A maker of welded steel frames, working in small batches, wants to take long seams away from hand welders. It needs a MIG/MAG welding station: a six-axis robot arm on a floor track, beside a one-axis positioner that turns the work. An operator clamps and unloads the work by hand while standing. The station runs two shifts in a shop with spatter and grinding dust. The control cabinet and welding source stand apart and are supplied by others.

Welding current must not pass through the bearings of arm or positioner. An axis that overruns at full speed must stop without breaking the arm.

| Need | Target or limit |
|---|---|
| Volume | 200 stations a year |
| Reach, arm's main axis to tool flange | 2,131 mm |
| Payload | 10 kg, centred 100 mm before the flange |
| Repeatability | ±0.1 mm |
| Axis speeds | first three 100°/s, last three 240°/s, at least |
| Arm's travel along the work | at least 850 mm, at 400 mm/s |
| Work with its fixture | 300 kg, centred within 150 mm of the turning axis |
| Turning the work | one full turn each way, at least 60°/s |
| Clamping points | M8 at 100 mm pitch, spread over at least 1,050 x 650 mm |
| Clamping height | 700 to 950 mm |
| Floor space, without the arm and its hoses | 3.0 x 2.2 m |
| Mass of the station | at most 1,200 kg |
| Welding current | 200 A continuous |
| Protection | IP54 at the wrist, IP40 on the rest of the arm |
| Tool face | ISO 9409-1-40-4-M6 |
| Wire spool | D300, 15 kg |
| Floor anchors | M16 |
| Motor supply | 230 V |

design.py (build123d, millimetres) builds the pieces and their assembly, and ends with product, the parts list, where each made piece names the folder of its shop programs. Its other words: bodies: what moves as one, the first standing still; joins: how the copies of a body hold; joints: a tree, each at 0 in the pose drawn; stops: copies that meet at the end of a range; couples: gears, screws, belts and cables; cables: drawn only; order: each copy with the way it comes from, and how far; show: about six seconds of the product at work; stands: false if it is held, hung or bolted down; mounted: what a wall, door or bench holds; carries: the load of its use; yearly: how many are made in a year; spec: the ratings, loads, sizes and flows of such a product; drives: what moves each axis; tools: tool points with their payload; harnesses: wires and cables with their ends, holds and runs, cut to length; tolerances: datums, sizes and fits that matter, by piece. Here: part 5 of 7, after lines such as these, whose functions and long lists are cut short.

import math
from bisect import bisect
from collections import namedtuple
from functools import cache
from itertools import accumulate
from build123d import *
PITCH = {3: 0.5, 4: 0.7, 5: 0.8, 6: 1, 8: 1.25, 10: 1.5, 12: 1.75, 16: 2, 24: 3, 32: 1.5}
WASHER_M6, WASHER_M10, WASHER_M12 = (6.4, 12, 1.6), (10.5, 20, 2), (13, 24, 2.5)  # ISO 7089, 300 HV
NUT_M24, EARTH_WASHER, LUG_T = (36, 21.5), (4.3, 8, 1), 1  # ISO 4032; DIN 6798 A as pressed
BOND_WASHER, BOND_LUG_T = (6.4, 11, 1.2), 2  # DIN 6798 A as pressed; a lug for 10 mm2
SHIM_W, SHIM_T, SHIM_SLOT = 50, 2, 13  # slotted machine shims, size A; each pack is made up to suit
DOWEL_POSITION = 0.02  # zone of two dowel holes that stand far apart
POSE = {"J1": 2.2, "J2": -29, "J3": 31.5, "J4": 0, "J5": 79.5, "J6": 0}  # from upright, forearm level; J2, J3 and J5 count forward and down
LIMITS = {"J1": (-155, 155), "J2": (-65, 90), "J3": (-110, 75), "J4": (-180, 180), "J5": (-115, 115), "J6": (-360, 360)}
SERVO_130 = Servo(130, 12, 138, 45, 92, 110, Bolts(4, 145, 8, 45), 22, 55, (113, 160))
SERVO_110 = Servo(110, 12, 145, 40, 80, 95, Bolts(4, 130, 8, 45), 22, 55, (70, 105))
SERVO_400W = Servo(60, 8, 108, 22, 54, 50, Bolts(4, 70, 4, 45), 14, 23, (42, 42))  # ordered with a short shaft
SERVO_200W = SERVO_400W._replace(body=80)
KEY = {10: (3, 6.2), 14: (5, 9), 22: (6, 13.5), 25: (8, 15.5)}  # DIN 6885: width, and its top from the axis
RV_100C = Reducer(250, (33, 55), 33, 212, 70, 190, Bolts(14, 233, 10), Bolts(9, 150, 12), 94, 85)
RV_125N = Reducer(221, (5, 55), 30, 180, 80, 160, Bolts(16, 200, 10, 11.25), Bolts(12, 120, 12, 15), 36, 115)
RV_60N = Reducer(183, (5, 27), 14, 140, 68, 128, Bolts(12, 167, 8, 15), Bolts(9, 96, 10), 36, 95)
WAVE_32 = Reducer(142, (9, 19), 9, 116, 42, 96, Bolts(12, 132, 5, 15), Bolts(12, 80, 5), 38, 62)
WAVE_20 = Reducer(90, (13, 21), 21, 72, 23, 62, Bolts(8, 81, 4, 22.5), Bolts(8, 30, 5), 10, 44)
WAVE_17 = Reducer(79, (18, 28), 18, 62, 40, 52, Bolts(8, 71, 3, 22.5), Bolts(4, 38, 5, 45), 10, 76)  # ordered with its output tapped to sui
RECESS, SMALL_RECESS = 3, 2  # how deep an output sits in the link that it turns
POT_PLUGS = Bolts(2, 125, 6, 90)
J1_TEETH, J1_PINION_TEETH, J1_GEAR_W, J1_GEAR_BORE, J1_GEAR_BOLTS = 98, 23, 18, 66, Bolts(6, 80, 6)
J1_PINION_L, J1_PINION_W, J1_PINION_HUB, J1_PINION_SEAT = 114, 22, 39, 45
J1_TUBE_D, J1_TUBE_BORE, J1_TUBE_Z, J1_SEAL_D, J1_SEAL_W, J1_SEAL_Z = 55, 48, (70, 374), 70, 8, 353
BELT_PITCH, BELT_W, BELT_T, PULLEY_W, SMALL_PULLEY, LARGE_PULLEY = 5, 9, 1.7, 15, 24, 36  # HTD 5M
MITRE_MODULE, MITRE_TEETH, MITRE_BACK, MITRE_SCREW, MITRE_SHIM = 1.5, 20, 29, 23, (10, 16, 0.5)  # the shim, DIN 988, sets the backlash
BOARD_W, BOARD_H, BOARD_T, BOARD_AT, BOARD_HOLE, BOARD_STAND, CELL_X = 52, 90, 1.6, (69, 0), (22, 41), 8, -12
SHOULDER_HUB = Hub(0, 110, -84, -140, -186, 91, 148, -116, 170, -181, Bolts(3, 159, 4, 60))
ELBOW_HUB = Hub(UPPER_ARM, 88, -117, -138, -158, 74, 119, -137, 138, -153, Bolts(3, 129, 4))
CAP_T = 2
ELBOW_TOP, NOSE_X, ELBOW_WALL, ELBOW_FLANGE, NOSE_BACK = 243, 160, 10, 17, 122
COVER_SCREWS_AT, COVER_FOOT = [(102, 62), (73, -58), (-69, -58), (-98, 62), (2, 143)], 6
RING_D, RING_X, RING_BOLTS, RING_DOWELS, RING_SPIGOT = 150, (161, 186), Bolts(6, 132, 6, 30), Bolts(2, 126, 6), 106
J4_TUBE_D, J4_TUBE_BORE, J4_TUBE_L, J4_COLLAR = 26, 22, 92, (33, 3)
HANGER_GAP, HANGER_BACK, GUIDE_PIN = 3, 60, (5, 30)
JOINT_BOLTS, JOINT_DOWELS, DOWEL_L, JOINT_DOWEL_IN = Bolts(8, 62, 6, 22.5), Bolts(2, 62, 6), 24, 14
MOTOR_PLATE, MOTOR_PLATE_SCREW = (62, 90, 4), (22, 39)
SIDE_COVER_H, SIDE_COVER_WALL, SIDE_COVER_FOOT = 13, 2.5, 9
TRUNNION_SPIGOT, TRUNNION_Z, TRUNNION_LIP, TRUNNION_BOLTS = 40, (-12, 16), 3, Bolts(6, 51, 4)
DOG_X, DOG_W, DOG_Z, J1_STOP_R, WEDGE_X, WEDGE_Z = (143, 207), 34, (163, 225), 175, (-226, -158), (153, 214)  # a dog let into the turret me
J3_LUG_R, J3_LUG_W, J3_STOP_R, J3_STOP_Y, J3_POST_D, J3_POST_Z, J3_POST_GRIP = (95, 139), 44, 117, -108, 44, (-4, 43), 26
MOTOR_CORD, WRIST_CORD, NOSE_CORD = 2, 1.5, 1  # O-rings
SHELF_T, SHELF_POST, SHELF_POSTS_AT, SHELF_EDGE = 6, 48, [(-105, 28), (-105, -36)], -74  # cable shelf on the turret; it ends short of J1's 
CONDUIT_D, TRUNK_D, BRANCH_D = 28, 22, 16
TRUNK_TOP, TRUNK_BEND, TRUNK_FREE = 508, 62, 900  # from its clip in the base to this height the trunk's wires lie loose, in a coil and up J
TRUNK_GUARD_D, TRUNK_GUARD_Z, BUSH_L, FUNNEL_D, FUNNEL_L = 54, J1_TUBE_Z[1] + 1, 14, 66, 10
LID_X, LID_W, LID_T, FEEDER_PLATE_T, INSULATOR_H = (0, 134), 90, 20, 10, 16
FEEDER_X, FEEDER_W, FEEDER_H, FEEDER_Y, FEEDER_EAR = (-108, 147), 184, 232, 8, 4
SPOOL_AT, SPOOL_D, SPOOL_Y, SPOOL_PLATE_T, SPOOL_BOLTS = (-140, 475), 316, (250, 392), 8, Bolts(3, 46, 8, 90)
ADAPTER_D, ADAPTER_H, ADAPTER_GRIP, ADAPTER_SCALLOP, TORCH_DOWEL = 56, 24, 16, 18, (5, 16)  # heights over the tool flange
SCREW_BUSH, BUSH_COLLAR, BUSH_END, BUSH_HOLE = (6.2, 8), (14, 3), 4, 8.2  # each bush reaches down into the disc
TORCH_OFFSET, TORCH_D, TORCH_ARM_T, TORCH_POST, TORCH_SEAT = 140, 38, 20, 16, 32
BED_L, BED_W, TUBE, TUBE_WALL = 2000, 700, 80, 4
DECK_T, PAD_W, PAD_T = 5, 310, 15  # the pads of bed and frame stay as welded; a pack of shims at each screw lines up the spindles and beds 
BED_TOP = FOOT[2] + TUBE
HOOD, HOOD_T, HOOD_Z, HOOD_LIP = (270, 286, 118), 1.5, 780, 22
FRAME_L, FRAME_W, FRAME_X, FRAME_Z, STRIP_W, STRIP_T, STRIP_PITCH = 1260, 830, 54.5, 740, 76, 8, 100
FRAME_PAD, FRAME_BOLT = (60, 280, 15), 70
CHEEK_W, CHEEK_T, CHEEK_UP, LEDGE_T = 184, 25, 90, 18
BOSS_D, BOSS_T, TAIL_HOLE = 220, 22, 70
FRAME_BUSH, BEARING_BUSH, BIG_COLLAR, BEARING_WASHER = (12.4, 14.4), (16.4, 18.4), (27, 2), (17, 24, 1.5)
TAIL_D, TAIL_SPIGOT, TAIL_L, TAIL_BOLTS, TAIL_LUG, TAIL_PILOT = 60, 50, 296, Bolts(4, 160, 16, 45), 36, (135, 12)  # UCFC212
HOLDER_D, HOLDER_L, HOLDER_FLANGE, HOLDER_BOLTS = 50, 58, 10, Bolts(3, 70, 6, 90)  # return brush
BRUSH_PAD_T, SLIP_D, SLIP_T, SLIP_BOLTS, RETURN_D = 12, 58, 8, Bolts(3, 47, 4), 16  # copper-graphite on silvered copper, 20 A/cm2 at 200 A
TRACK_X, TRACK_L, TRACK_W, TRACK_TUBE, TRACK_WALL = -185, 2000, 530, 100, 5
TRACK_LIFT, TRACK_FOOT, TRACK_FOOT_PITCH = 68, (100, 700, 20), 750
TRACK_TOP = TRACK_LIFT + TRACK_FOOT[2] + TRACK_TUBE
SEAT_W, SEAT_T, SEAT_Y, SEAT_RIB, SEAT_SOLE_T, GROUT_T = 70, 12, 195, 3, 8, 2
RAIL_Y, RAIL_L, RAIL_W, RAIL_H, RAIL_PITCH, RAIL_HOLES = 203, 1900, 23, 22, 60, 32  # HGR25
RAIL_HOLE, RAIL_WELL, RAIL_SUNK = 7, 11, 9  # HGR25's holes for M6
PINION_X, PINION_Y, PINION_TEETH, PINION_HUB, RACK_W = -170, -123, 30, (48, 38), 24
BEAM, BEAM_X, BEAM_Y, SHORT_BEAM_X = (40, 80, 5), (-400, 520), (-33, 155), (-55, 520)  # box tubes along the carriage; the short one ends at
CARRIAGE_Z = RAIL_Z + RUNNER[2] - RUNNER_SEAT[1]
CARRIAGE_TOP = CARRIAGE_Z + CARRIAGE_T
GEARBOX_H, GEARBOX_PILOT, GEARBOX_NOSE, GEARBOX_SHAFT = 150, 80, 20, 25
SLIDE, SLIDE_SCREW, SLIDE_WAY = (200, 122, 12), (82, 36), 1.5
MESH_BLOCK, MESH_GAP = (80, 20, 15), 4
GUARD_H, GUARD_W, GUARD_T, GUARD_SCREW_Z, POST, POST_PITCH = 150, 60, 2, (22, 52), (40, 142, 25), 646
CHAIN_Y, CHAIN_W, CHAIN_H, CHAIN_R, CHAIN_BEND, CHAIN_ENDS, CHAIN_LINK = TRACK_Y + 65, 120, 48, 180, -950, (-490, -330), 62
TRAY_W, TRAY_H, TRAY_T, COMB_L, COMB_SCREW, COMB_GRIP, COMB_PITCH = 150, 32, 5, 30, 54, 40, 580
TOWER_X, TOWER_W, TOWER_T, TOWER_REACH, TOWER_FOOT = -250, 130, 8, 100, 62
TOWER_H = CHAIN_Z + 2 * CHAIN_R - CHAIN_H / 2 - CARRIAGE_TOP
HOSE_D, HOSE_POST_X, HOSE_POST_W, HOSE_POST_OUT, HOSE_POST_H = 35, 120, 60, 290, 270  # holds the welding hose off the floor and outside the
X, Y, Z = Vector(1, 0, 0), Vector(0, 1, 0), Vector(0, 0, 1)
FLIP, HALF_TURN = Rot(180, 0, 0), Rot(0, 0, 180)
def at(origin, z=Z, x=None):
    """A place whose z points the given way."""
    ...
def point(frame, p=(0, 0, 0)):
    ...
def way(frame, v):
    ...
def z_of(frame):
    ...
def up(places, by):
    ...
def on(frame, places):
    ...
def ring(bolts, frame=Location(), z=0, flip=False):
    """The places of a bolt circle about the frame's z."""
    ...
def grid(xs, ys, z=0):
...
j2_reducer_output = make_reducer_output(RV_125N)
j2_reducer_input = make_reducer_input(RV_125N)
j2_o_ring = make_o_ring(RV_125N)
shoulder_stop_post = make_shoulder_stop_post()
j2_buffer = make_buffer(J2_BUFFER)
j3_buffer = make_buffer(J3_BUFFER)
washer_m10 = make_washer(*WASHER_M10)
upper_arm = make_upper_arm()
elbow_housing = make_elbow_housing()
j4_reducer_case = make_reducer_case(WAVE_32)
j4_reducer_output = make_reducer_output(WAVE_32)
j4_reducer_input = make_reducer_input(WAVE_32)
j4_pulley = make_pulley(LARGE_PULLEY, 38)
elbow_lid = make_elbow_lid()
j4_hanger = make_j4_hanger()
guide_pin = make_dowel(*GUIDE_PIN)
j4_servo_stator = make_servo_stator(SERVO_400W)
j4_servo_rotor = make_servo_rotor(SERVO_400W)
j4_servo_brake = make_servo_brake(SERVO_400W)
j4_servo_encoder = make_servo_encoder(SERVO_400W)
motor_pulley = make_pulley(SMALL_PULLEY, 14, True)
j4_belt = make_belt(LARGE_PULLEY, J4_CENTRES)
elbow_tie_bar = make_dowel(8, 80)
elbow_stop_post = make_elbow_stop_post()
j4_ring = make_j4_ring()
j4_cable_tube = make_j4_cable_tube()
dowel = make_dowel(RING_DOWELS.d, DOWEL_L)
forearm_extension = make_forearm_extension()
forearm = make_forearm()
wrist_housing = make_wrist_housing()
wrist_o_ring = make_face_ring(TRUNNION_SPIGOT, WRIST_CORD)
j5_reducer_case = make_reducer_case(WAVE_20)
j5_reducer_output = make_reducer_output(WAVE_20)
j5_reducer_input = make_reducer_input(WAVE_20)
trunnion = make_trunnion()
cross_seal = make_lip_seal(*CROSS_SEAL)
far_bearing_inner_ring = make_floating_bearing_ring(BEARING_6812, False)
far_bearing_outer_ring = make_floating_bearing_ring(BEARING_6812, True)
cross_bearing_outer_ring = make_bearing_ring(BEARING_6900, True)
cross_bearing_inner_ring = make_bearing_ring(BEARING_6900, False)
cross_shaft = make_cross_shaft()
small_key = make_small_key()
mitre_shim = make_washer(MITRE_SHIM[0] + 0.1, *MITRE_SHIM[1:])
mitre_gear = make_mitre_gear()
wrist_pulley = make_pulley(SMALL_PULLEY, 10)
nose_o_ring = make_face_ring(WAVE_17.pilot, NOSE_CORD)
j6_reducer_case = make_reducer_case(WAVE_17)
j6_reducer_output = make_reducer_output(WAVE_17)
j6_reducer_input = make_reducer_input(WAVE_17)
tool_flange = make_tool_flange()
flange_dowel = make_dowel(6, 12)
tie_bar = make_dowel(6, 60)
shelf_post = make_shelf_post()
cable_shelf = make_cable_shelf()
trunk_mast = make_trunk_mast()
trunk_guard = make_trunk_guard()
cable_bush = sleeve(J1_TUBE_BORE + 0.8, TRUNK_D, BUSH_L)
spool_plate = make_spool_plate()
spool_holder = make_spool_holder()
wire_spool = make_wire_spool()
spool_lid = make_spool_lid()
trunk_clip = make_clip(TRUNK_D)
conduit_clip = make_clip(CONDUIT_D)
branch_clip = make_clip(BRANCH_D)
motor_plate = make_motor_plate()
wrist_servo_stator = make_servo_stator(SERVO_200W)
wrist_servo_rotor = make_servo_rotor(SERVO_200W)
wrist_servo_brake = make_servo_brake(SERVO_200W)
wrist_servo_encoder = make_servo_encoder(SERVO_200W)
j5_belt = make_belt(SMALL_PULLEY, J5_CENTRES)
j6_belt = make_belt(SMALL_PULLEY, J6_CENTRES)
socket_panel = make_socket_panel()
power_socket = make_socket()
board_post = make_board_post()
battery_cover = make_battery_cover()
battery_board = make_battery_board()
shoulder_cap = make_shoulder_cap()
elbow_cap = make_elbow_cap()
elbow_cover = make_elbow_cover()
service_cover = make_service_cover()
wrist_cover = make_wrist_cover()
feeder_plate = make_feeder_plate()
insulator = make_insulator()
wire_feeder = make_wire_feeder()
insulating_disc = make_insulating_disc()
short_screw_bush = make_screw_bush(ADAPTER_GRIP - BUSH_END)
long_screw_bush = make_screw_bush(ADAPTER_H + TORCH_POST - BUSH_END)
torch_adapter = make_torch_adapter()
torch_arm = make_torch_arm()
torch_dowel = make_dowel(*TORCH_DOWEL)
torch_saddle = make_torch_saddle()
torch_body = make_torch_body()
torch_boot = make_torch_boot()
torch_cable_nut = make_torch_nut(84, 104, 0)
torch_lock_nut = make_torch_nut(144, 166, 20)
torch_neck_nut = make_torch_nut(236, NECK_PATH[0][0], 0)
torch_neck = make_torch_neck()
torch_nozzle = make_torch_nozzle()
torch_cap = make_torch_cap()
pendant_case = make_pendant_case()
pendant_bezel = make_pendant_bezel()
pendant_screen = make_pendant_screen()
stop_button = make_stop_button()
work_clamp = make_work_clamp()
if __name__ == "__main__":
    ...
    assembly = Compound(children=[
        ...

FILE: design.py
        BOSS * bearing_boss,  # Bearing boss-1
        COLUMNS[1] * head_column,  # Head column-1
        HEAD_BOSS * head_boss,  # Head boss-1
        *[column * hole * washer_m12 for column in COLUMNS for hole in SOLE_HOLES],  # Washer M12
        *[column * hole * make_cap_screw(12, 35) for column in COLUMNS for hole in up(SOLE_HOLES, WASHER_M12[2])],  # Column screw
        HEAD_UNIT * motor_pot,  # Motor pot-1
        *[p * make_set_screw(6, 6) for p in ring(POT_PLUGS, HEAD_UNIT * POT_MOTOR)],  # Small grease plug
        HEAD_UNIT * head_reducer_case,  # Head reducer case-1
        HEAD_OUTPUT * head_reducer_output,  # Head reducer output-1
        HEAD_UNIT * head_reducer_input,  # Head reducer input-1
        HEAD_UNIT * Pos(0, 0, o_ring_z(RV_60N)) * pot_o_ring,  # Pot O-ring-1
        *[p * make_cap_screw(8, 40) for p in ring(RV_60N.case_bolts, HEAD_UNIT, RV_60N.head, True)],  # Head case screw
        in_step(HEAD_UNIT * POT_MOTOR, MOTOR_CORD) * motor_o_ring_95,  # Motor O-ring 95-1
        HEAD_UNIT * POT_MOTOR * servo_110_stator,  # Servo 110 stator-1
        HEAD_UNIT * POT_MOTOR * servo_110_rotor,  # Servo 110 rotor-1
        HEAD_UNIT * POT_MOTOR * servo_110_brake,  # Servo 110 brake-1
        HEAD_UNIT * POT_MOTOR * servo_110_encoder,  # Servo 110 encoder-1
        *[p * make_cap_screw(8, 25) for p in ring(SERVO_110.bolts, HEAD_UNIT * POT_MOTOR, SERVO_110.flange)],  # Motor screw
        *[p * ledge for p in LEDGES],  # Ledge
        CHEEKS[1] * head_cheek,  # Head cheek-1
        *[p * make_cap_screw(10, 25) for p in on(HEAD_OUTPUT, HEAD_OUT_SCREWS)],  # Cheek screw
        CHEEKS[1] * cheek_insulation,  # Cheek insulation-1
        BOSS * Pos(0, 0, BOSS_T) * tail_insulation,  # Tail insulation-1
        TAIL_BEARING * tail_bearing_housing,  # Tail bearing housing-1
        TAIL_BEARING * tail_bearing_insert,  # Tail bearing insert-1
        *[p * bearing_bush for p in ring(TAIL_BOLTS, TAIL_BEARING, TAIL_LUG)],  # Bearing bush
        *[p * bearing_washer for p in ring(TAIL_BOLTS, TAIL_BEARING, TAIL_LUG + BIG_COLLAR[1])],  # Bearing washer
        *[p * make_cap_screw(16, 80) for p in ring(TAIL_BOLTS, TAIL_BEARING, TAIL_LUG + BIG_COLLAR[1] + BEARING_WASHER[2])],  # Bearing screw
        CHEEKS[0] * tail_cheek,  # Tail cheek-1
        CHEEKS[0] * tail_shaft,  # Tail shaft-1
        SLIP_DISC * slip_disc,  # Slip disc-1
        *[p * make_cap_screw(4, 16) for p in ring(SLIP_BOLTS, SLIP_DISC, SLIP_T)],  # Slip disc screw
        TAIL_BEARING * radial(TAIL_D / 2 + 9.99, 61) * make_set_screw(8, 10),  # Bearing set screw-1
        *[p * frame_side_tube for p in on(FRAME, square_of(FRAME_L, FRAME_W, TUBE, TUBE / 2)[:2])],  # Frame side tube
        *[p * frame_end_tube for p in on(FRAME, square_of(FRAME_L, FRAME_W, TUBE, TUBE / 2)[2:])],  # Frame end tube
        *[p * frame_pad for p in up(FRAME_ENDS, -FRAME_PAD[2])],  # Frame pad
        *[p * side_strip for p in on(FRAME, square_of(FRAME_L, FRAME_W, TUBE, TUBE)[:2])],  # Side strip
        *[p * end_strip for p in on(FRAME, square_of(FRAME_L, FRAME_W, TUBE, TUBE)[2:])],  # End strip
        *[end * hole * shim_pack for end in up(FRAME_ENDS, -FRAME_PAD[2] - SHIM_T) for hole in FRAME_HOLES],  # Shim pack
        LEDGES[1] * Pos(0, 0, LEDGE_T) * ledge_insulation,  # Ledge insulation-1
        *[LEDGES[1] * hole * FLIP * frame_bush for hole in FRAME_HOLES],  # Frame bush
        *[end * hole * FLIP * washer_m12 for end in FRAME_SEATS for hole in FRAME_HOLES],  # Washer M12
        *[FRAME_SEATS[0] * hole * FLIP * make_cap_screw(12, 35) for hole in up(FRAME_HOLES, -WASHER_M12[2])],  # Frame screw
        *[FRAME_SEATS[1] * hole * FLIP * make_cap_screw(12, 40) for hole in up(FRAME_HOLES, -WASHER_M12[2])],  # Head frame screw
        HOLDER * brush_holder,  # Brush holder-1
        HOLDER * BRUSH * brush_spring,  # Brush spring-1
        HOLDER * BRUSH * brush_carrier,  # Brush carrier-1
        HOLDER * BRUSH * brush_pad,  # Return brush-1
        HOLDER * BRUSH * BRUSH_KEY * FLIP * brush_pin,  # Brush pin-1
        *[p * washer_m6 for p in ring(HOLDER_BOLTS, HOLDER, HOLDER_FLANGE)],  # Holder washer
        *[p * make_cap_screw(6, 20) for p in ring(HOLDER_BOLTS, HOLDER, HOLDER_FLANGE + WASHER_M6[2])],  # Holder screw
        BRUSH_END * Pos(0, 0, 2) * make_cap_screw(8, 16),  # Lug screw-1
        RETURN_CLIP * return_clip,  # Return clip-1
        clip_screw(RETURN_CLIP, RETURN_D) * Pos(0, 0, 2) * make_cap_screw(5, 10),  # Return clip screw-1
        OUTLET * conduit_gland,  # Conduit gland-1
        COLUMN_EARTH * earth_washer,  # Earth washer-1
        COLUMN_EARTH * Pos(0, 0, EARTH_WASHER[2] + LUG_T) * make_cap_screw(4, 6),  # Earth screw-1
        HOOD_AT * motor_hood,  # Motor hood-1
        *[p * make_cap_screw(6, 10) for p in on(HOOD_AT, up(HOOD_SCREWS, HOOD_T))],  # Hood screw
        *[p * track_side_tube for p in on(TRACK_SIDES[0], square_of(TRACK_L, TRACK_W, TRACK_TUBE, -TRACK_TUBE / 2)[:2])],  # Track side tube
        TRACK_SIDES[0] * at((0, 0, -TRACK_TUBE / 2), X) * track_cross_tube,  # Track cross tube-1
        *[p * track_end_tube for p in on(TRACK_SIDES[0], square_of(TRACK_L, TRACK_W, TRACK_TUBE, -TRACK_TUBE / 2)[2:])],  # Track end tube
        *[p * track_foot for p in TRACK_FEET],  # Track foot
        *[p * levelling_foot for p in up(LEVELLERS, -TRACK_LIFT)],  # Levelling foot
        *[p * lock_nut for p in up(LEVELLERS, -NUT_M24[1])],  # Lock nut
        *[p * seat_sole for p in SEAT_SOLES],  # Seat sole
        *[p * rail_seat for p in SEATS],  # Rail seat
        *[p * seat_grout for p in SEATS],  # Seat grout
        *[p * jack * make_set_screw(6, 12) for p in SEATS for jack in up(SEAT_JACKS, 12 - GROUT_T - SEAT_T - SEAT_RIB)],  # Seat jack screw
        *[p * screw * make_cap_screw(6, 16) for p in SEATS for screw in SEAT_SCREWS],  # Seat screw
        *[p * end_stop for p in END_STOPS],  # End stop
        *[guard * Pos(x, GUARD_T + POST[2], 0) * SIDE_VIEW * guard_post for guard in GUARDS for x in spaced(4, POST_PITCH)],  # Guard post
        Pos(TRACK_X, CHAIN_Y, TRACK_TOP) * chain_tray,  # Chain tray-1
        *[p * rail for p in RAILS],  # Rail
        *[p * runner for p in RUNNERS],  # Runner

        *[rail * Pos(x, 0, RAIL_H - RAIL_SUNK) * make_cap_screw(6, 25) for rail in RAILS for x in RAIL_SCREW_X if x not in COVERED_X],  # Rail screw
        *[rail * Pos(x, 0, RAIL_H - RAIL_SUNK) * make_cap_screw(6, 25) for rail in RAILS for x in COVERED_X],  # Rail screw
        RACK * rack,  # Rack-1
        *[p * make_cap_screw(6, 25) for p in RACK_SCREWS],  # Rack screw
        *[stop * END_BUFFER * buffer for stop in END_STOPS[:2]],  # Buffer
        *[stop * END_BUFFER * buffer for stop in END_STOPS[2:]],  # Buffer
        *[p * cable_comb for p in COMBS[2:]],  # Cable comb
        *[comb * hole * make_cap_screw(5, 45) for comb in COMBS[2:] for hole in up(COMB_HOLES, COMB_GRIP)],  # Comb screw
        TRAY_EARTH * earth_washer,  # Earth washer-2
        TRAY_EARTH * Pos(0, 0, EARTH_WASHER[2] + LUG_T) * make_cap_screw(4, 6),  # Earth screw-2
        TRACK * Pos(0, 0, CARRIAGE_Z) * carriage_plate,  # Carriage plate-1
        *[p * carriage_beam for p in on(TRACK, grid([sum(BEAM_X) / 2], BEAM_Y, CARRIAGE_TOP + BEAM[1] / 2))],  # Carriage beam
        TRACK * Pos(sum(SHORT_BEAM_X) / 2, -BEAM_Y[1], CARRIAGE_TOP + BEAM[1] / 2) * short_beam,  # Short beam-1
        PLINTH * plinth,  # Plinth-1
        BASE * LOCATORS[0] * base_pin,  # Base pin-1
        BASE * LOCATORS[1] * base_diamond_pin,  # Base diamond pin-1
        *[p * bond_washer for p in BONDS],  # Bond washer
        *[p * make_cap_screw(6, 16) for p in up(BONDS, BOND_WASHER[2] + BOND_LUG_T)],  # Bond screw
        DRIVE_SLIDE * drive_slide,  # Drive slide-1
        *[p * washer_m12 for p in on(DRIVE_SLIDE, SLIDE_SCREWS)],  # Slide washer
        *[p * make_cap_screw(12, 30) for p in on(DRIVE_SLIDE, up(SLIDE_SCREWS, WASHER_M12[2]))],  # Slide screw
        MESH_BLOCK_AT * mesh_block,  # Mesh block-1
        *[p * make_cap_screw(6, 35) for p in on(MESH_BLOCK_AT, BLOCK_SCREWS)],  # Block screw
        MESH_BLOCK_AT * DRAW_SCREW * make_cap_screw(6, 30),  # Draw screw-1
        *[p * make_set_screw(6, 20) for p in on(MESH_BLOCK_AT, up(MESH_JACKS, 20 - MESH_BLOCK[2] - MESH_GAP))],  # Mesh jack screw
        HOSE_POST * hose_post,  # Hose post-1
        *[p * make_cap_screw(8, 25) for p in on(HOSE_POST, HOSE_POST_SCREWS)],  # Hose post screw
        HOSE_POST * HOSE_CLIP * hose_clip,  # Hose clip-1
        clip_screw(HOSE_POST * HOSE_CLIP, HOSE_D) * Pos(0, 0, 2) * make_cap_screw(5, 10),  # Hose clip screw-1
        GEARBOX * gearbox_case,  # Gearbox case-1
        GEARBOX * gearbox_output,  # Gearbox output-1
        GEARBOX * gearbox_input,  # Gearbox input-1
        *[p * make_cap_screw(8, 25) for p in ring(SERVO_130.bolts, GEARBOX, -SLIDE[2], True)],  # Gearbox screw
        PINION * track_pinion,  # Track pinion-1
        PINION * radial(KEY[GEARBOX_SHAFT][1] + 6, PINION_HUB[1] - 7) * make_set_screw(6, 6),  # Pinion set screw-1
        *[p * washer_m6 for p in RUNNER_SCREWS],  # Runner washer
        *[p * make_cap_screw(6, 25) for p in up(RUNNER_SCREWS, WASHER_M6[2])],  # Runner screw
        TRACK_MOTOR * servo_130_stator,  # Servo 130 stator-1
        TRACK_MOTOR * servo_130_rotor,  # Servo 130 rotor-1
        TRACK_MOTOR * servo_130_brake,  # Servo 130 brake-1
        TRACK_MOTOR * servo_130_encoder,  # Servo 130 encoder-1
        *[p * make_cap_screw(8, 25) for p in ring(SERVO_130.bolts, TRACK_MOTOR, SERVO_130.flange)],  # Motor screw
        TOWER * chain_tower,  # Chain tower-1
        TOWER * Pos(0, 10 - TOWER_W / 2, TOWER_H - TOWER_T) * SIDE_VIEW * tower_gusset,  # Tower gusset-1
        *[p * make_cap_screw(8, 20) for p in on(TOWER, TOWER_SCREWS)],  # Tower screw
        CHAIN * chain_lower_run,  # Chain lower run-1
        CHAIN * energy_chain,  # Energy chain-1
        COMBS[1] * cable_comb,  # Chain end-1
        COMBS[0] * cable_comb,  # Chain end-2
        *[p * make_cap_screw(5, 45) for p in on(COMBS[0], up(COMB_HOLES, COMB_GRIP))],  # Comb screw
        *[p * make_cap_screw(5, 45) for p in on(COMBS[1], up(COMB_HOLES, COMB_GRIP))],  # Comb screw
        *[p * guard for p in GUARDS],  # Guard
        *[p * make_cap_screw(5, 12) for p in on(GUARDS[0], GUARD_SCREWS)],  # Guard screw
        *[p * make_cap_screw(5, 12) for p in on(GUARDS[1], GUARD_SCREWS)],  # Guard screw
        TURRET * turret,  # Turret-1
        TURRET * Pos(0, 0, J1_SEAL_Z) * lip_seal,  # Lip seal-1
        TURRET * J1_UNIT * j1_reducer_case,  # J1 reducer case-1
        BASE * J1_UNIT * j1_reducer_output,  # J1 reducer output-1
        TURRET * J1_INPUT * j1_reducer_input,  # J1 reducer input-1
        TURRET * J1_UNIT * Pos(0, 0, o_ring_z(RV_100C)) * j1_o_ring,  # J1 O-ring-1
        TURRET * J1_GEAR * j1_gear,  # J1 gear-1
        *[p * make_cap_screw(6, 30) for p in ring(J1_GEAR_BOLTS, TURRET * J1_GEAR, J1_GEAR_W)],  # Gear screw
        *[p * make_cap_screw(10, 35) for p in ring(RV_100C.case_bolts, TURRET * J1_UNIT, RV_100C.head, True)],  # J1 case screw
        TURRET * Pos(0, 0, DOG_Z[0]) * stop_dog,  # Stop dog-1
        *[p * make_cap_screw(12, 50) for p in on(TURRET, DOG_SCREWS)],  # Dog screw
        *[p * j1_buffer for p in on(TURRET, J1_STOPS)],  # J1 buffer
        BASE * base,  # Base-1
        BASE * Pos(0, 0, WEDGE_Z[0]) * stop_wedge,  # Stop wedge-1
        *[p * make_cap_screw(12, 50) for p in on(BASE, WEDGE_SCREWS)],  # Wedge screw
        BASE * Pos(0, 0, J1_TUBE_Z[0]) * j1_cable_tube,  # J1 cable tube-1
        BASE * Pos(0, 0, J1_TUBE_Z[0]) * cable_funnel,  # Cable funnel-1
        BASE * DRAIN * Pos(0, 0, -2) * make_set_screw(10, 10),  # Drain plug-1
        BASE * trunk_bracket,  # Trunk bracket-1
        *[p * make_cap_screw(6, 20) for p in on(BASE, BRACKET_SCREWS)],  # Bracket screw
        BASE * EARTH_BAR_AT * earth_bar,  # Earth bar-1
        *[p * make_cap_screw(5, 25) for p in on(BASE, EARTH_BAR_SCREWS)],  # Earth bar screw
        *[p * make_cap_screw(12, 50) for p in on(BASE, J1_OUT_SCREWS)],  # J1 output screw
        *[p * make_cap_screw(16, 45) for p in on(BASE, BASE_SCREWS)],  # Base screw
        TURRET * J1_MOTOR * pinion_quill,  # Pinion quill-1
        in_step(TURRET * J1_MOTOR, MOTOR_CORD) * motor_o_ring_110,  # Motor O-ring 110-1
        TURRET * J1_MOTOR * servo_130_stator,  # Servo 130 stator-2
        TURRET * J1_ROTOR * servo_130_rotor,  # Servo 130 rotor-2
        TURRET * J1_MOTOR * servo_130_brake,  # Servo 130 brake-2
        TURRET * J1_MOTOR * servo_130_encoder,  # Servo 130 encoder-2
        TURRET * J1_PINION * j1_pinion,  # J1 pinion-1
        TURRET * PINION_BEARING * pinion_bearing_inner_ring,  # Pinion bearing inner ring-1
        TURRET * PINION_BEARING * pinion_bearing_outer_ring,  # Pinion bearing outer ring-1
        TURRET * J1_PINION * radial(KEY[SERVO_130.shaft][1] + 6, J1_PINION_L - 20) * make_set_screw(6, 6),  # Pinion set screw-2
        *[p * make_cap_screw(8, 25) for p in ring(SERVO_130.bolts, TURRET * J1_MOTOR, SERVO_130.flange)],  # Motor screw
        TURRET * J2_UNIT * j2_reducer_case,  # J2 reducer case-1
        ARM * HUB_UNITS[SHOULDER_HUB] * j2_reducer_output,  # J2 reducer output-1
        TURRET * J2_UNIT * Rot(0, 0, 90) * j2_reducer_input,  # J2 reducer input-1
        TURRET * J2_UNIT * Pos(0, 0, o_ring_z(RV_125N)) * j2_o_ring,  # J2 O-ring-1
        *[p * make_cap_screw(10, 45) for p in ring(RV_125N.case_bolts, TURRET * J2_UNIT, RV_125N.head, True)],  # J2 case screw
        TURRET * J2_POST * Pos(0, 0, 15) * make_set_screw(10, 30),  # Post stud-1
        TURRET * J2_POST * shoulder_stop_post,  # Shoulder stop post-1
        *[p * j2_buffer for p in on(TURRET, J2_STOPS)],  # J2 buffer
        ARM * upper_arm,  # Upper arm-1
        *[p * j3_buffer for p in on(ARM, J3_STOPS)],  # J3 buffer
        *[p * make_set_screw(10, 10) for p in on(ARM, HUB_PLUGS)],  # Hub plug
        *[p * washer_m12 for p in on(ARM, J2_OUT_SCREWS)],  # J2 output washer
        *[p * make_cap_screw(12, 50) for p in on(ARM, up(J2_OUT_SCREWS, WASHER_M12[2]))],  # J2 output screw
        *[p * make_set_screw(8, 8) for p in on(TURRET, J2_PLUGS)],  # Grease plug
        in_step(TURRET * J2_MOTOR, MOTOR_CORD) * motor_o_ring_110,  # Motor O-ring 110-2
        TURRET * J2_MOTOR * servo_130_stator,  # Shoulder servo stator-1
        TURRET * J2_MOTOR * servo_130_rotor,  # Shoulder servo rotor-1
        TURRET * J2_MOTOR * servo_130_brake,  # Shoulder servo brake-1
        TURRET * J2_MOTOR * servo_130_encoder,  # Shoulder servo encoder-1
        *[p * make_cap_screw(8, 25) for p in ring(SERVO_130.bolts, TURRET * J2_MOTOR, SERVO_130.flange)],  # Motor screw
        *[p * make_set_screw(8, 8) for p in on(TURRET, up(J1_PLUGS, -1))],  # Grease plug
        ELBOW * elbow_housing,  # Elbow housing-1
        ELBOW * J4_UNIT * j4_reducer_case,  # J4 reducer case-1
        ELBOW * J4_UNIT * j4_reducer_output,  # J4 reducer output-1
        ELBOW * J4_UNIT * j4_reducer_input,  # J4 reducer input-1
        ELBOW * J4_PULLEY * j4_pulley,  # J4 pulley-1
        ELBOW * J4_PULLEY * pulley_screw(38) * make_set_screw(4, 6),  # Hub set screw-1
        *[p * make_cap_screw(5, 20) for p in ring(WAVE_32.case_bolts, ELBOW * J4_UNIT, WAVE_32.head, True)],  # J4 case screw
        ELBOW * Pos(0, 0, ELBOW_TOP) * elbow_lid,  # Elbow lid-1
        *[p * guide_pin for p in on(ELBOW, up(GUIDE_PINS, -GUIDE_PIN[1] / 2))],  # Guide pin
        *[p * make_cap_screw(6, 30) for p in on(ELBOW, up(LID_SCREWS, LID_T))],  # Lid screw
        ELBOW * j4_hanger,  # J4 hanger-1
        ELBOW * J4_MOTOR * j4_servo_stator,  # J4 servo stator-1
        ELBOW * J4_MOTOR * j4_servo_rotor,  # J4 servo rotor-1
        ELBOW * J4_MOTOR * j4_servo_brake,  # J4 servo brake-1
        ELBOW * J4_MOTOR * j4_servo_encoder,  # J4 servo encoder-1
        *[p * make_cap_screw(4, 12) for p in ring(SERVO_400W.bolts, ELBOW * J4_MOTOR, SERVO_400W.flange)],  # Small motor screw
        ELBOW * J4_MOTOR * MOTOR_PULLEY * motor_pulley,  # Motor pulley-1
        ELBOW * J4_MOTOR * MOTOR_PULLEY * pulley_screw(14) * make_set_screw(4, 6),  # Hub set screw-2
        ELBOW * J4_PULLEY * j4_belt,  # J4 belt-1
        *[p * make_cap_screw(4, 30) for p in on(ELBOW, up(HANGER_SCREWS, LID_T))],  # Hanger screw
        *[p * make_set_screw(6, 20) for p in on(ELBOW, up(JACK_SCREWS, LID_T - HANGER_GAP))],  # Jack screw
        ELBOW * J3_UNIT * motor_pot,  # Motor pot-2
        *[p * make_set_screw(6, 6) for p in ring(POT_PLUGS, ELBOW * J3_UNIT * POT_MOTOR)],  # Small grease plug
        ELBOW * J3_UNIT * head_reducer_case,  # J3 reducer case-1
        ARM * HUB_UNITS[ELBOW_HUB] * head_reducer_output,  # J3 reducer output-1
        ELBOW * J3_UNIT * head_reducer_input,  # J3 reducer input-1
        ELBOW * J3_UNIT * Pos(0, 0, o_ring_z(RV_60N)) * pot_o_ring,  # Pot O-ring-2
        *[p * make_cap_screw(8, 35) for p in ring(RV_60N.case_bolts, ELBOW * J3_UNIT, RV_60N.head, True)],  # J3 case screw
        ELBOW * ELBOW_TIE_BAR * FLIP * elbow_tie_bar,  # Elbow tie bar-1
        *[p * elbow_stop_post for p in on(ELBOW, J3_POSTS)],  # Elbow stop post
        *[p * make_cap_screw(12, 50) for p in on(ELBOW, up(J3_POSTS, J3_POST_GRIP))],  # Post screw
        ELBOW * GLAND * conduit_gland,  # Conduit gland-2
        *[p * washer_m10 for p in on(ARM, J3_OUT_SCREWS)],  # J3 output washer
        *[p * make_cap_screw(10, 35) for p in on(ARM, up(J3_OUT_SCREWS, WASHER_M10[2]))],  # J3 output screw
        in_step(ELBOW * J3_UNIT * POT_MOTOR, MOTOR_CORD) * motor_o_ring_95,  # Motor O-ring 95-2
        ELBOW * J3_MOTOR * servo_110_stator,  # Servo 110 stator-2
        ELBOW * J3_UNIT * POT_MOTOR * servo_110_rotor,  # Servo 110 rotor-2
        ELBOW * J3_MOTOR * servo_110_brake,  # Servo 110 brake-2
        ELBOW * J3_MOTOR * servo_110_encoder,  # Servo 110 encoder-2
        *[p * make_cap_screw(8, 25) for p in ring(SERVO_110.bolts, ELBOW * J3_UNIT * POT_MOTOR, SERVO_110.flange)],  # Motor screw
        ELBOW * RING * j4_ring,  # J4 ring-1
        ELBOW * RING * Pos(0, 0, RING_T - J4_TUBE_L) * j4_cable_tube,  # J4 cable tube-1
        *[p * dowel for p in ring(RING_DOWELS, ELBOW * RING, RING_T - 15)],  # Dowel
        *[p * make_cap_screw(5, 25) for p in ring(WAVE_32.out_bolts, ELBOW * RING, RING_T - 7)],  # J4 output screw
        FORK * forearm_extension,  # Forearm extension-1
        FORK * forearm,  # Forearm-1
        *[p * dowel for p in ring(JOINT_DOWELS, FORK * JOINT, -JOINT_DOWEL_IN)],  # Dowel
        *[p * make_cap_screw(6, 30) for p in on(FORK, JOINT_SCREWS)],  # Joint screw
        *[p * make_cap_screw(6, 30) for p in on(FORK, ROOT_SCREWS)],  # Root screw
        HAND * wrist_housing,  # Wrist housing-1
        in_step(HAND * TRUNNION, WRIST_CORD) * wrist_o_ring,  # Wrist O-ring-1
        FORK * J5_UNIT * j5_reducer_case,  # J5 reducer case-1
        HAND * J5_UNIT * j5_reducer_output,  # J5 reducer output-1
        FORK * J5_UNIT * j5_reducer_input,  # J5 reducer input-1
        *[p * make_cap_screw(4, 16) for p in ring(WAVE_20.case_bolts, FORK * J5_UNIT, WAVE_20.head)],  # J5 case screw
        *[p * make_cap_screw(5, 25) for p in ring(WAVE_20.out_bolts, HAND * J5_OUT_SEAT)],  # J5 output screw
        HAND * TRUNNION * trunnion,  # Trunnion-1
        HAND * TRUNNION * CROSS_SEAL_AT * cross_seal,  # Cross seal-1
        HAND * FAR_BEARING * far_bearing_inner_ring,  # Far bearing inner ring-1
        HAND * FAR_BEARING * far_bearing_outer_ring,  # Far bearing outer ring-1
        *[p * cross_bearing_outer_ring for p in on(HAND, CROSS_BEARINGS)],  # Cross bearing outer ring
        *[p * cross_bearing_inner_ring for p in on(HAND, CROSS_BEARINGS)],  # Cross bearing inner ring
        HAND * CROSS_SHAFT * cross_shaft,  # Cross shaft-1
        *[p * small_key for p in on(HAND * CROSS_SHAFT, CROSS_KEYS)],  # Key
        HAND * CROSS_SHAFT * mitre_gear,  # Mitre gear-1
        HAND * CROSS_SHAFT * MITRE_SET_SCREW * make_set_screw(4, 6),  # Hub set screw-3
        *[p * make_cap_screw(4, 25) for p in ring(TRUNNION_BOLTS, HAND * TRUNNION, TRUNNION_Z[1])],  # Trunnion screw
        HAND * CROSS_SHAFT * OUTER_PULLEY * wrist_pulley,  # Wrist pulley-1
        HAND * CROSS_SHAFT * OUTER_PULLEY * pulley_screw(10) * make_set_screw(4, 6),  # Hub set screw-4
        FORK * J5_UNIT * INPUT_KEYS[WAVE_20] * small_key,  # Key-3
        FORK * about_y() * OUTER_PULLEY * wrist_pulley,  # Wrist pulley-2
        FORK * about_y() * OUTER_PULLEY * pulley_screw(10) * make_set_screw(4, 6),  # Hub set screw-5
        in_step(HAND * WRIST_NOSE, NOSE_CORD) * nose_o_ring,  # Nose O-ring-1
        HAND * J6_UNIT * j6_reducer_case,  # J6 reducer case-1
        HAND * J6_UNIT * j6_reducer_output,  # J6 reducer output-1
        HAND * J6_UNIT * j6_reducer_input,  # J6 reducer input-1
        HAND * J6_MITRE * Pos(0, 0, MITRE_BACK) * mitre_shim,  # Mitre shim-1
        HAND * J6_UNIT * INPUT_KEYS[WAVE_17] * small_key,  # Key-4
        HAND * J6_MITRE * mitre_gear,  # Mitre gear-2
        HAND * J6_MITRE * MITRE_SET_SCREW * make_set_screw(4, 6),  # Hub set screw-6
        *[p * make_cap_screw(3, 16) for p in ring(WAVE_17.case_bolts, HAND * J6_UNIT, WAVE_17.head, True)],  # J6 case screw
        *[p * make_set_screw(6, 6) for p in on(HAND, WRIST_PLUGS)],  # Small grease plug
        TOOL * ABOUT_X * tool_flange,  # Tool flange-1
        *[p * make_cap_screw(5, 16) for p in on(TOOL * ABOUT_X, FLANGE_SCREWS)],  # Flange screw
        TOOL * ABOUT_X * FLANGE_DOWEL * flange_dowel,  # Flange dowel-1
        FORK * TIE_BAR * FLIP * tie_bar,  # Tie bar-1
        *[p * make_set_screw(6, 6) for p in on(FORK, FORK_PLUGS)],  # Fork plug
        *[p * shelf_post for p in on(TURRET, SHELF_POSTS)],  # Shelf post
        TURRET * SHELF * cable_shelf,  # Cable shelf-1
        TURRET * TRUNK_MAST * trunk_mast,  # Trunk mast-1
        TURRET * Pos(0, 0, TRUNK_GUARD_Z) * trunk_guard,  # Trunk guard-1
        TURRET * Pos(0, 0, TRUNK_TOP - BUSH_L / 2) * cable_bush,  # Cable bush-1
        *[p * make_cap_screw(6, 65) for p in on(TURRET, up(SHELF_POSTS, SHELF_POST + SHELF_T))],  # Shelf screw
        TURRET * SPOOL_PLATE * spool_plate,  # Spool plate-1
        TURRET * SPOOL_PLATE * SPOOL * spool_holder,  # Spool holder-1

        TURRET * SPOOL_PLATE * SPOOL * wire_spool,  # Wire spool-1
        TURRET * SPOOL_PLATE * SPOOL * spool_lid,  # Spool lid-1
        *[p * make_cap_screw(8, 25) for p in ring(SPOOL_BOLTS, TURRET * SPOOL_PLATE * SPOOL, -SPOOL_PLATE_T, True)],  # Spool screw
        TURRET * SPOOL_PLATE * SPOOL * SPOOL_HUB * Pos(0, 0, 11) * make_cap_screw(8, 25),  # Spool screw-4
        *[p * make_cap_screw(8, 20) for p in on(TURRET * SPOOL_PLATE, SPOOL_PLATE_SCREWS)],  # Spool plate screw
        *[p * trunk_clip for p in TRUNK_CLIPS],  # Trunk clip
        *[clip_screw(p, TRUNK_D) * Pos(0, 0, 2) * make_cap_screw(5, 8) for p in TRUNK_CLIPS],  # Clip screw
        TURRET * SHELF * LOOP_CLIP * conduit_clip,  # Conduit clip-1
        clip_screw(TURRET * SHELF * LOOP_CLIP, CONDUIT_D) * Pos(0, 0, 2) * make_cap_screw(5, 8),  # Clip screw-3
        TURRET * SPOOL_PLATE * BRANCH_CLIP * branch_clip,  # Branch clip-1
        clip_screw(TURRET * SPOOL_PLATE * BRANCH_CLIP, BRANCH_D) * Pos(0, 0, 2) * make_cap_screw(5, 8),  # Clip screw-4
        ARM * ARM_CLIPS[0] * conduit_clip,  # Conduit clip-2
        clip_screw(ARM * ARM_CLIPS[0], CONDUIT_D) * Pos(0, 0, 2) * make_cap_screw(5, 12),  # Long clip screw-1
        ARM * ARM_EARTH * earth_washer,  # Earth washer-3
        ARM * ARM_EARTH * Pos(0, 0, EARTH_WASHER[2] + LUG_T) * make_cap_screw(4, 10),  # Arm earth screw-1
        ARM * ARM_CLIPS[1] * conduit_clip,  # Conduit clip-3
        clip_screw(ARM * ARM_CLIPS[1], CONDUIT_D) * Pos(0, 0, 2) * make_cap_screw(5, 12),  # Long clip screw-2
        FORK * WRIST_MOTORS[0] * Pos(0, 0, -MOTOR_PLATE[2]) * motor_plate,  # Motor plate-1
        FORK * WRIST_MOTORS[0] * wrist_servo_stator,  # Wrist servo stator-1
        FORK * WRIST_MOTORS[0] * wrist_servo_rotor,  # Wrist servo rotor-1
        FORK * WRIST_MOTORS[0] * wrist_servo_brake,  # Wrist servo brake-1
        FORK * WRIST_MOTORS[0] * wrist_servo_encoder,  # Wrist servo encoder-1
        *[p * make_cap_screw(4, 12) for p in ring(SERVO_200W.bolts, FORK * WRIST_MOTORS[0], SERVO_200W.flange)],  # Small motor screw
        FORK * WRIST_MOTORS[0] * MOTOR_PULLEY * motor_pulley,  # Motor pulley-2
        FORK * WRIST_MOTORS[0] * MOTOR_PULLEY * pulley_screw(14) * make_set_screw(4, 6),  # Hub set screw-7
        *[p * make_cap_screw(4, 12) for p in on(FORK * WRIST_MOTORS[0], up(PLATE_SCREWS, MOTOR_PLATE[2]))],  # Plate screw
        FORK * SIDES[0] * about_y() * OUTER_PULLEY * HALF_TURN * j5_belt,  # J5 belt-1
        FORK * WRIST_MOTORS[1] * Pos(0, 0, -MOTOR_PLATE[2]) * motor_plate,  # Motor plate-2
        FORK * WRIST_MOTORS[1] * wrist_servo_stator,  # Wrist servo stator-2
        FORK * WRIST_MOTORS[1] * wrist_servo_rotor,  # Wrist servo rotor-2
        FORK * WRIST_MOTORS[1] * wrist_servo_brake,  # Wrist servo brake-2
        FORK * WRIST_MOTORS[1] * wrist_servo_encoder,  # Wrist servo encoder-2
        *[p * make_cap_screw(4, 12) for p in ring(SERVO_200W.bolts, FORK * WRIST_MOTORS[1], SERVO_200W.flange)],  # Small motor screw
        FORK * WRIST_MOTORS[1] * MOTOR_PULLEY * motor_pulley,  # Motor pulley-3
        FORK * WRIST_MOTORS[1] * MOTOR_PULLEY * pulley_screw(14) * make_set_screw(4, 6),  # Hub set screw-8
        *[p * make_cap_screw(4, 12) for p in on(FORK * WRIST_MOTORS[1], up(PLATE_SCREWS, MOTOR_PLATE[2]))],  # Plate screw
        FORK * SIDES[1] * about_y() * OUTER_PULLEY * HALF_TURN * j6_belt,  # J6 belt-1
        BASE * PANEL * socket_panel,  # Socket panel-1
        BASE * PANEL * SOCKETS[0] * power_socket,  # Power socket-1
        BASE * PANEL * SOCKETS[1] * power_socket,  # Signal socket-1
        *[p * make_cap_screw(4, 8) for p in on(BASE * PANEL, up(SOCKET_SCREWS, 4))],  # Socket screw
        BASE * PANEL * PANEL_EARTH * earth_washer,  # Earth washer-4
        BASE * PANEL * PANEL_EARTH * Pos(0, 0, EARTH_WASHER[2] + LUG_T) * make_cap_screw(4, 6),  # Earth screw-3
        BASE * PANEL * BATTERY_COVER * battery_cover,  # Battery cover-1
        *[p * board_post for p in on(BASE * PANEL * BATTERY_COVER, BOARD_POSTS)],  # Board post
        BASE * PANEL * BATTERY_COVER * Pos(0, 0, -BOARD_STAND) * HALF_TURN * FLIP * battery_board,  # Battery board-1
        *[p * make_cap_screw(3, 6) for p in on(BASE * PANEL * BATTERY_COVER, up(BOARD_POSTS, BOARD_STAND + BOARD_T))],  # Board screw
        *[p * make_cap_screw(5, 12) for p in on(BASE * PANEL, PANEL_SCREWS)],  # Panel screw
        *[p * make_cap_screw(4, 8) for p in on(BASE * PANEL * BATTERY_COVER, BATTERY_SCREWS)],  # Battery cover screw
        ARM * HUB_CAPS[SHOULDER_HUB] * shoulder_cap,  # Shoulder cap-1
        *[p * make_cap_screw(4, 10) for p in ring(SHOULDER_HUB.cap_bolts, ARM * HUB_CAPS[SHOULDER_HUB], CAP_T)],  # Hub cap screw
        ARM * HUB_CAPS[ELBOW_HUB] * elbow_cap,  # Elbow cap-1
        *[p * make_cap_screw(4, 10) for p in ring(ELBOW_HUB.cap_bolts, ARM * HUB_CAPS[ELBOW_HUB], CAP_T)],  # Hub cap screw
        ELBOW * elbow_cover,  # Elbow cover-1
        *[p * make_cap_screw(4, 16) for p in on(ELBOW, up(COVER_SCREWS, COVER_FOOT))],  # Elbow cover screw
        ELBOW * SERVICE * service_cover,  # Service cover-1
        *[p * make_cap_screw(5, 10) for p in on(ELBOW * SERVICE, up(SERVICE_SCREWS, CAP_T))],  # Service cover screw
        FORK * SIDE_COVERS[0] * wrist_cover,  # Wrist cover-1
        *[p * make_cap_screw(3, 16) for p in on(FORK * SIDE_COVERS[0], up(SIDE_SCREWS, SIDE_COVER_FOOT))],  # Wrist cover screw
        FORK * SIDE_COVERS[1] * wrist_cover,  # Wrist cover-2
        *[p * make_cap_screw(3, 16) for p in on(FORK * SIDE_COVERS[1], up(SIDE_SCREWS, SIDE_COVER_FOOT))],  # Wrist cover screw
        ELBOW * Pos(0, 0, ELBOW_TOP + LID_T) * feeder_plate,  # Feeder plate-1
        *[p * make_cap_screw(6, 25) for p in on(ELBOW, up(TABLE_SCREWS, LID_T + FEEDER_PLATE_T))],  # Feeder plate screw
        *[p * insulator for p in on(ELBOW * FEEDER, up(FEEDER_FEET, -INSULATOR_H))],  # Insulator
        ELBOW * FEEDER * wire_feeder,  # Wire feeder-1
        *[p * make_cap_screw(6, 30) for p in on(ELBOW * FEEDER, up(FEEDER_FEET, FEEDER_EAR))],  # Feeder screw
        TOOL * ABOUT_X * insulating_disc,  # Insulating disc-1
        TOOL * ABOUT_X * torch_adapter,  # Torch adapter-1
        *[p * torch_dowel for p in up([*on(TOOL * ABOUT_X, ADAPTER_DOWELS), *on(TOOL * CLAMP, SADDLE_DOWELS)], -TORCH_DOWEL[1] / 2)],  # Torch dowel
        TOOL * ABOUT_X * DISC_DOWEL * torch_dowel,  # Torch dowel-5
        *[p * short_screw_bush for p in on(TOOL * ABOUT_X, ADAPTER_SCREWS)],  # Short screw bush
        *[p * washer_m6 for p in on(TOOL * ABOUT_X, up(ADAPTER_SCREWS, BUSH_COLLAR[1]))],  # Torch washer
        *[p * make_cap_screw(6, 30) for p in on(TOOL * ABOUT_X, up(ADAPTER_SCREWS, BUSH_COLLAR[1] + WASHER_M6[2]))],  # Adapter screw
        TOOL * torch_arm,  # Torch arm-1
        *[p * long_screw_bush for p in on(TOOL * ABOUT_X, up(TORCH_ARM_SCREWS, TORCH_POST))],  # Long screw bush
        *[p * washer_m6 for p in on(TOOL * ABOUT_X, up(TORCH_ARM_SCREWS, TORCH_POST + BUSH_COLLAR[1]))],  # Torch washer
        *[p * make_cap_screw(6, 55) for p in on(TOOL * ABOUT_X, up(TORCH_ARM_SCREWS, TORCH_POST + BUSH_COLLAR[1] + WASHER_M6[2]))],  # Torch arm screw
        TOOL * CLAMP * torch_saddle,  # Torch saddle-1
        *[p * make_cap_screw(5, 25) for p in on(TOOL * CLAMP, up(SADDLE_SCREWS, TORCH_POST))],  # Saddle screw
        TOOL * TORCH * torch_body,  # Torch body-1
        TOOL * TORCH * torch_boot,  # Torch boot-1
        TOOL * TORCH * torch_cable_nut,  # Torch cable nut-1
        TOOL * TORCH * torch_lock_nut,  # Torch lock nut-1
        TOOL * TORCH * torch_neck_nut,  # Torch neck nut-1
        TOOL * TORCH * torch_neck,  # Torch neck-1
        TOOL * TORCH * torch_nozzle,  # Torch nozzle-1
        TOOL * CLAMP * torch_cap,  # Torch cap-1
        *[p * make_cap_screw(5, 25) for p in on(TOOL * CLAMP, CLAMP_SCREWS)],  # Clamp screw
        PENDANT * pendant_case,  # Pendant case-1
        PENDANT * PENDANT_FACE * pendant_bezel,  # Pendant bezel-1
        PENDANT * PENDANT_FACE * pendant_screen,  # Pendant screen-1
        PENDANT * PENDANT_FACE * Pos(-72, 114) * stop_button,  # Stop button-1
        Pos(-682, -20, BED_TOP + DECK_T) * work_clamp,  # Work clamp-1
    ])


# ---------------------------------------------------------------- the product

S235, SHEET, C45, GEAR_STEEL, IRON = "mild steel S235", "steel DC01", "steel C45", "alloy steel 42CrMo4", "cast iron"
ALUMINIUM, A356, ACETAL, PHENOLIC = "aluminium 6061-T6", "aluminium A356", "acetal (POM)", "phenolic laminate"
BLUE, YELLOW, AMBER, RED, BLACK, OILED = "#1253a8 paint", "#dfb70a paint", "#eaa90e paint", "#cf2c44 paint", "#18181a paint", "steel"
MOTOR_3KW = "AC servo motor 130, 230 V 3 kW, 9.55 N m, 3000 rpm (5000 at most), with shaft seal, brake and 17-bit absolute encoder"
MOTOR_130 = "AC servo motor 130, 230 V 1.5 kW, 4.8 N m, 3000 rpm (5000 at most), with shaft seal, brake and 17-bit absolute encoder"
MOTOR_110 = "AC servo motor 110, 230 V 1.5 kW, 4.8 N m, 3000 rpm (5000 at most), with shaft seal, brake and 17-bit absolute encoder"
MOTOR_400W = "AC servo motor 60, 230 V 400 W, 1.27 N m, 3000 rpm (5000 at most), with shaft seal, brake and 17-bit absolute encoder"
MOTOR_200W = "AC servo motor 60, 230 V 200 W, 0.64 N m, 3000 rpm (5000 at most), with shaft seal, brake and 17-bit absolute encoder"
MIG_TORCH = "air-cooled robot MIG torch, 350 A, 35 degree neck, with shock sensor"
TEACH_PENDANT = "teach pendant, 24 V, 8 inch, with emergency stop and enabling switch"


def made(folder, material, finish):
    return {"folder": folder, "material": material, "finish": finish}


def bought(name, finish, grams, **more):
    return {"bought": name, "finish": finish, "grams": grams, **more}


def threads(places, d, depth, male=False):
    return [{"male": male, "d": d, "pitch": PITCH[d], "from": p.position, "to": point(p, (0, 0, -depth))} for p in places]


def output_threads(unit):
    return threads(ring(unit.out_bolts, flip=True), unit.out_bolts.d, 2.2 * unit.out_bolts.d)


def stop_buffer(b, grams):
    kind = f"crush buffer {b.d} x {b.length}, {b.kn} kN, aluminium honeycomb between steel plates, urethane face" if b.kn else f"urethane stop buffer {b.d} x {b.length}, 90 Shore A"
    return bought(f"{kind}, M{b.stud} stud", "black plastic", grams, threads=threads([Location()], b.stud, b.stud_l, True))


def timing_pulley(teeth, kind, grams, tapped_to):
    """Its set screw's hole is tapped down to the given radius."""
    r = pulley_r(teeth)
    return bought(f"timing pulley HTD 5M, {teeth} teeth, {kind}", "aluminium", grams, threads=threads([radial(r - 2, PULLEY_W / 2)], 4, r - tapped_to))


def dowelled_face(face, spigot, into):
    """A face of the forearm's root joint: its dowel holes, which go in along into, are held to the face and the spigot."""
    return {"datums": [point(face, (0, RING_SPIGOT / 2 + 5, 0)), point(face, (0, spigot / 2, RECESS / 2))],
            "features": [{"at": p.position, "size": "H7", "position": DOWEL_POSITION} for p in ring(RING_DOWELS, face, into * RING_DOWELS.d)]}


def span(name, first, last):
    return [f"{name}-{k}" for k in range(first, last + 1)]


def put(copies, side=None, travel=None, **more):
    return {"put": copies, **({"from": side, "travel": travel} if travel else {}), **more}


def hinge(name, carrier, mover, place, **more):
    return {"name": name, "type": "hinge", "on": carrier, "moves": mover, "at": place.position, "axis": z_of(place), **more}


def axis(name, carrier, mover, place):
    return hinge(name, carrier, mover, place, range=[limit - POSE[name] for limit in LIMITS[name]])


def shaft(name, carrier, place):
    return hinge(name, carrier, name, place)


def geared(follower, driver, ratio, unit):
    return {"follows": follower, "drive": driver, "ratio": ratio, "between": [f"{unit} input-1", f"{unit} output-1"], "unit": True}


def drive(joint, motor, copy, rated, peak, speed, **more):
    return {"joint": joint, "by": [f"{motor} stator-{copy}", f"{motor} rotor-{copy}"], "rated": rated, "peak": peak, "speed": speed, "brake": True, **more}


# ---------------------------------------------------------------- wiring
# The control cabinet and the welding source stand apart; their cables end open. Rails:
#   motor phases, 230 V from eight servo drives: 12 A for J2, 6 A for J1, J3, track and positioner, 2.8 A for J4, 1.6 A for J5 and J6; three times that at peak
#   24 V, 6 A from the cabinet; each brake (0.3 to 0.9 A) has its own relay and 2 A fuse, and the pendant a 2 A fuse
#   5 V, 0.15 A from each drive to its encoder, with an RS-485 pair back; the way to the wrist loses 0.13 V; 3.6 V from the battery board to the arm's six encoders
#   welding current to 350 A (200 A without end), and 24 V, 3.5 A for the feeder's motor and gas valve, from the welding source
#   The mains breaker, the fuses and the cells for the track's and the positioner's encoder are in the cabinet.
# The arm's earth comes through the power socket's own earth contact, which makes first and breaks last, to a bar on the base casting. From there one wire a terminal goes
# to the panel, the upper arm and each motor, through which turret, elbow and forearm are earthed. A second, fixed earth of 10 mm2 rides in the chain to carriage and base.
# Track and head column each have an earth screw.
# The arm's motors and brakes are reached by Arm power and the Arm harness, its encoders by Arm encoders and the Arm harness. The Wrist harness goes on to J5 and J6 from
# two plug pairs behind the elbow's service cover; a new J4 belt passes over their ends, while the encoders' own capacitors hold the count.
# An encoder's three pairs lie in one screen, whose drain has a pin at each plug. The motor cables' screens are clamped in the cabinet and in their plugs' glands.
# The pendant's stop button opens two channels of the cabinet's safety relay, which cuts all drives and the arc.
# The shock sensor's break contact goes through Sensor lead, the torch's cable, Sensor link and Welding supply to the cabinet's stop input.

ARM_MOTORS = {  # stator, its place and kind, phase wire in mm2, amps in it, brake amps
    1: ("Servo 130 stator-2", TURRET * J1_MOTOR, SERVO_130, 1, 6, 0.9),
    2: ("Shoulder servo stator-1", TURRET * J2_MOTOR, SERVO_130, 1, 6, 0.9),
    3: ("Servo 110 stator-2", ELBOW * J3_MOTOR, SERVO_110, 1, 6, 0.7),
    4: ("J4 servo stator-1", ELBOW * J4_MOTOR, SERVO_400W, 0.5, 2.8, 0.3),
    5: ("Wrist servo stator-1", FORK * WRIST_MOTORS[0], SERVO_200W, 0.5, 1.6, 0.3),
    6: ("Wrist servo stator-2", FORK * WRIST_MOTORS[1], SERVO_200W, 0.5, 1.6, 0.3),
}
SECOND_PINS, ENCODER_PINS, WRIST_AXES = 36, 7, (5, 6)  # J2's phases and earth each take a second contact and wire
WORLD = Location()
BOND_WIRE = "10 mm2 flex green-yellow"


def via(frame, *points):
    return [point(frame, p) for p in points]


def end(copy, by, place, **more):
    return {"on": copy, "by": by, "at": place.position, "out": z_of(place), "row": way(place, X), **more}


def open_end(p, out, **more):
    return {"by": "open", "at": p, "out": out, **more}


def node(frame, p, along, **more):
    return {"at": point(frame, p), "along": way(frame, along).normalized(), **more}


def held(copy, place):
    return {"by": copy, "at": place.position, "along": z_of(place)}


def motor_plugs(copy, place, s, **more):
    kinds = {130: ("M23 6", "M17 8"), 110: ("Mini-Fit 2x3", "Micro-Fit 2x4"), 60: ("Micro-Fit 2x3", "Micro-Fit 2x4")}[s.frame]
    return [end(copy, kind, place * mouth, **more) for kind, mouth in zip(kinds, servo_sockets(s))]
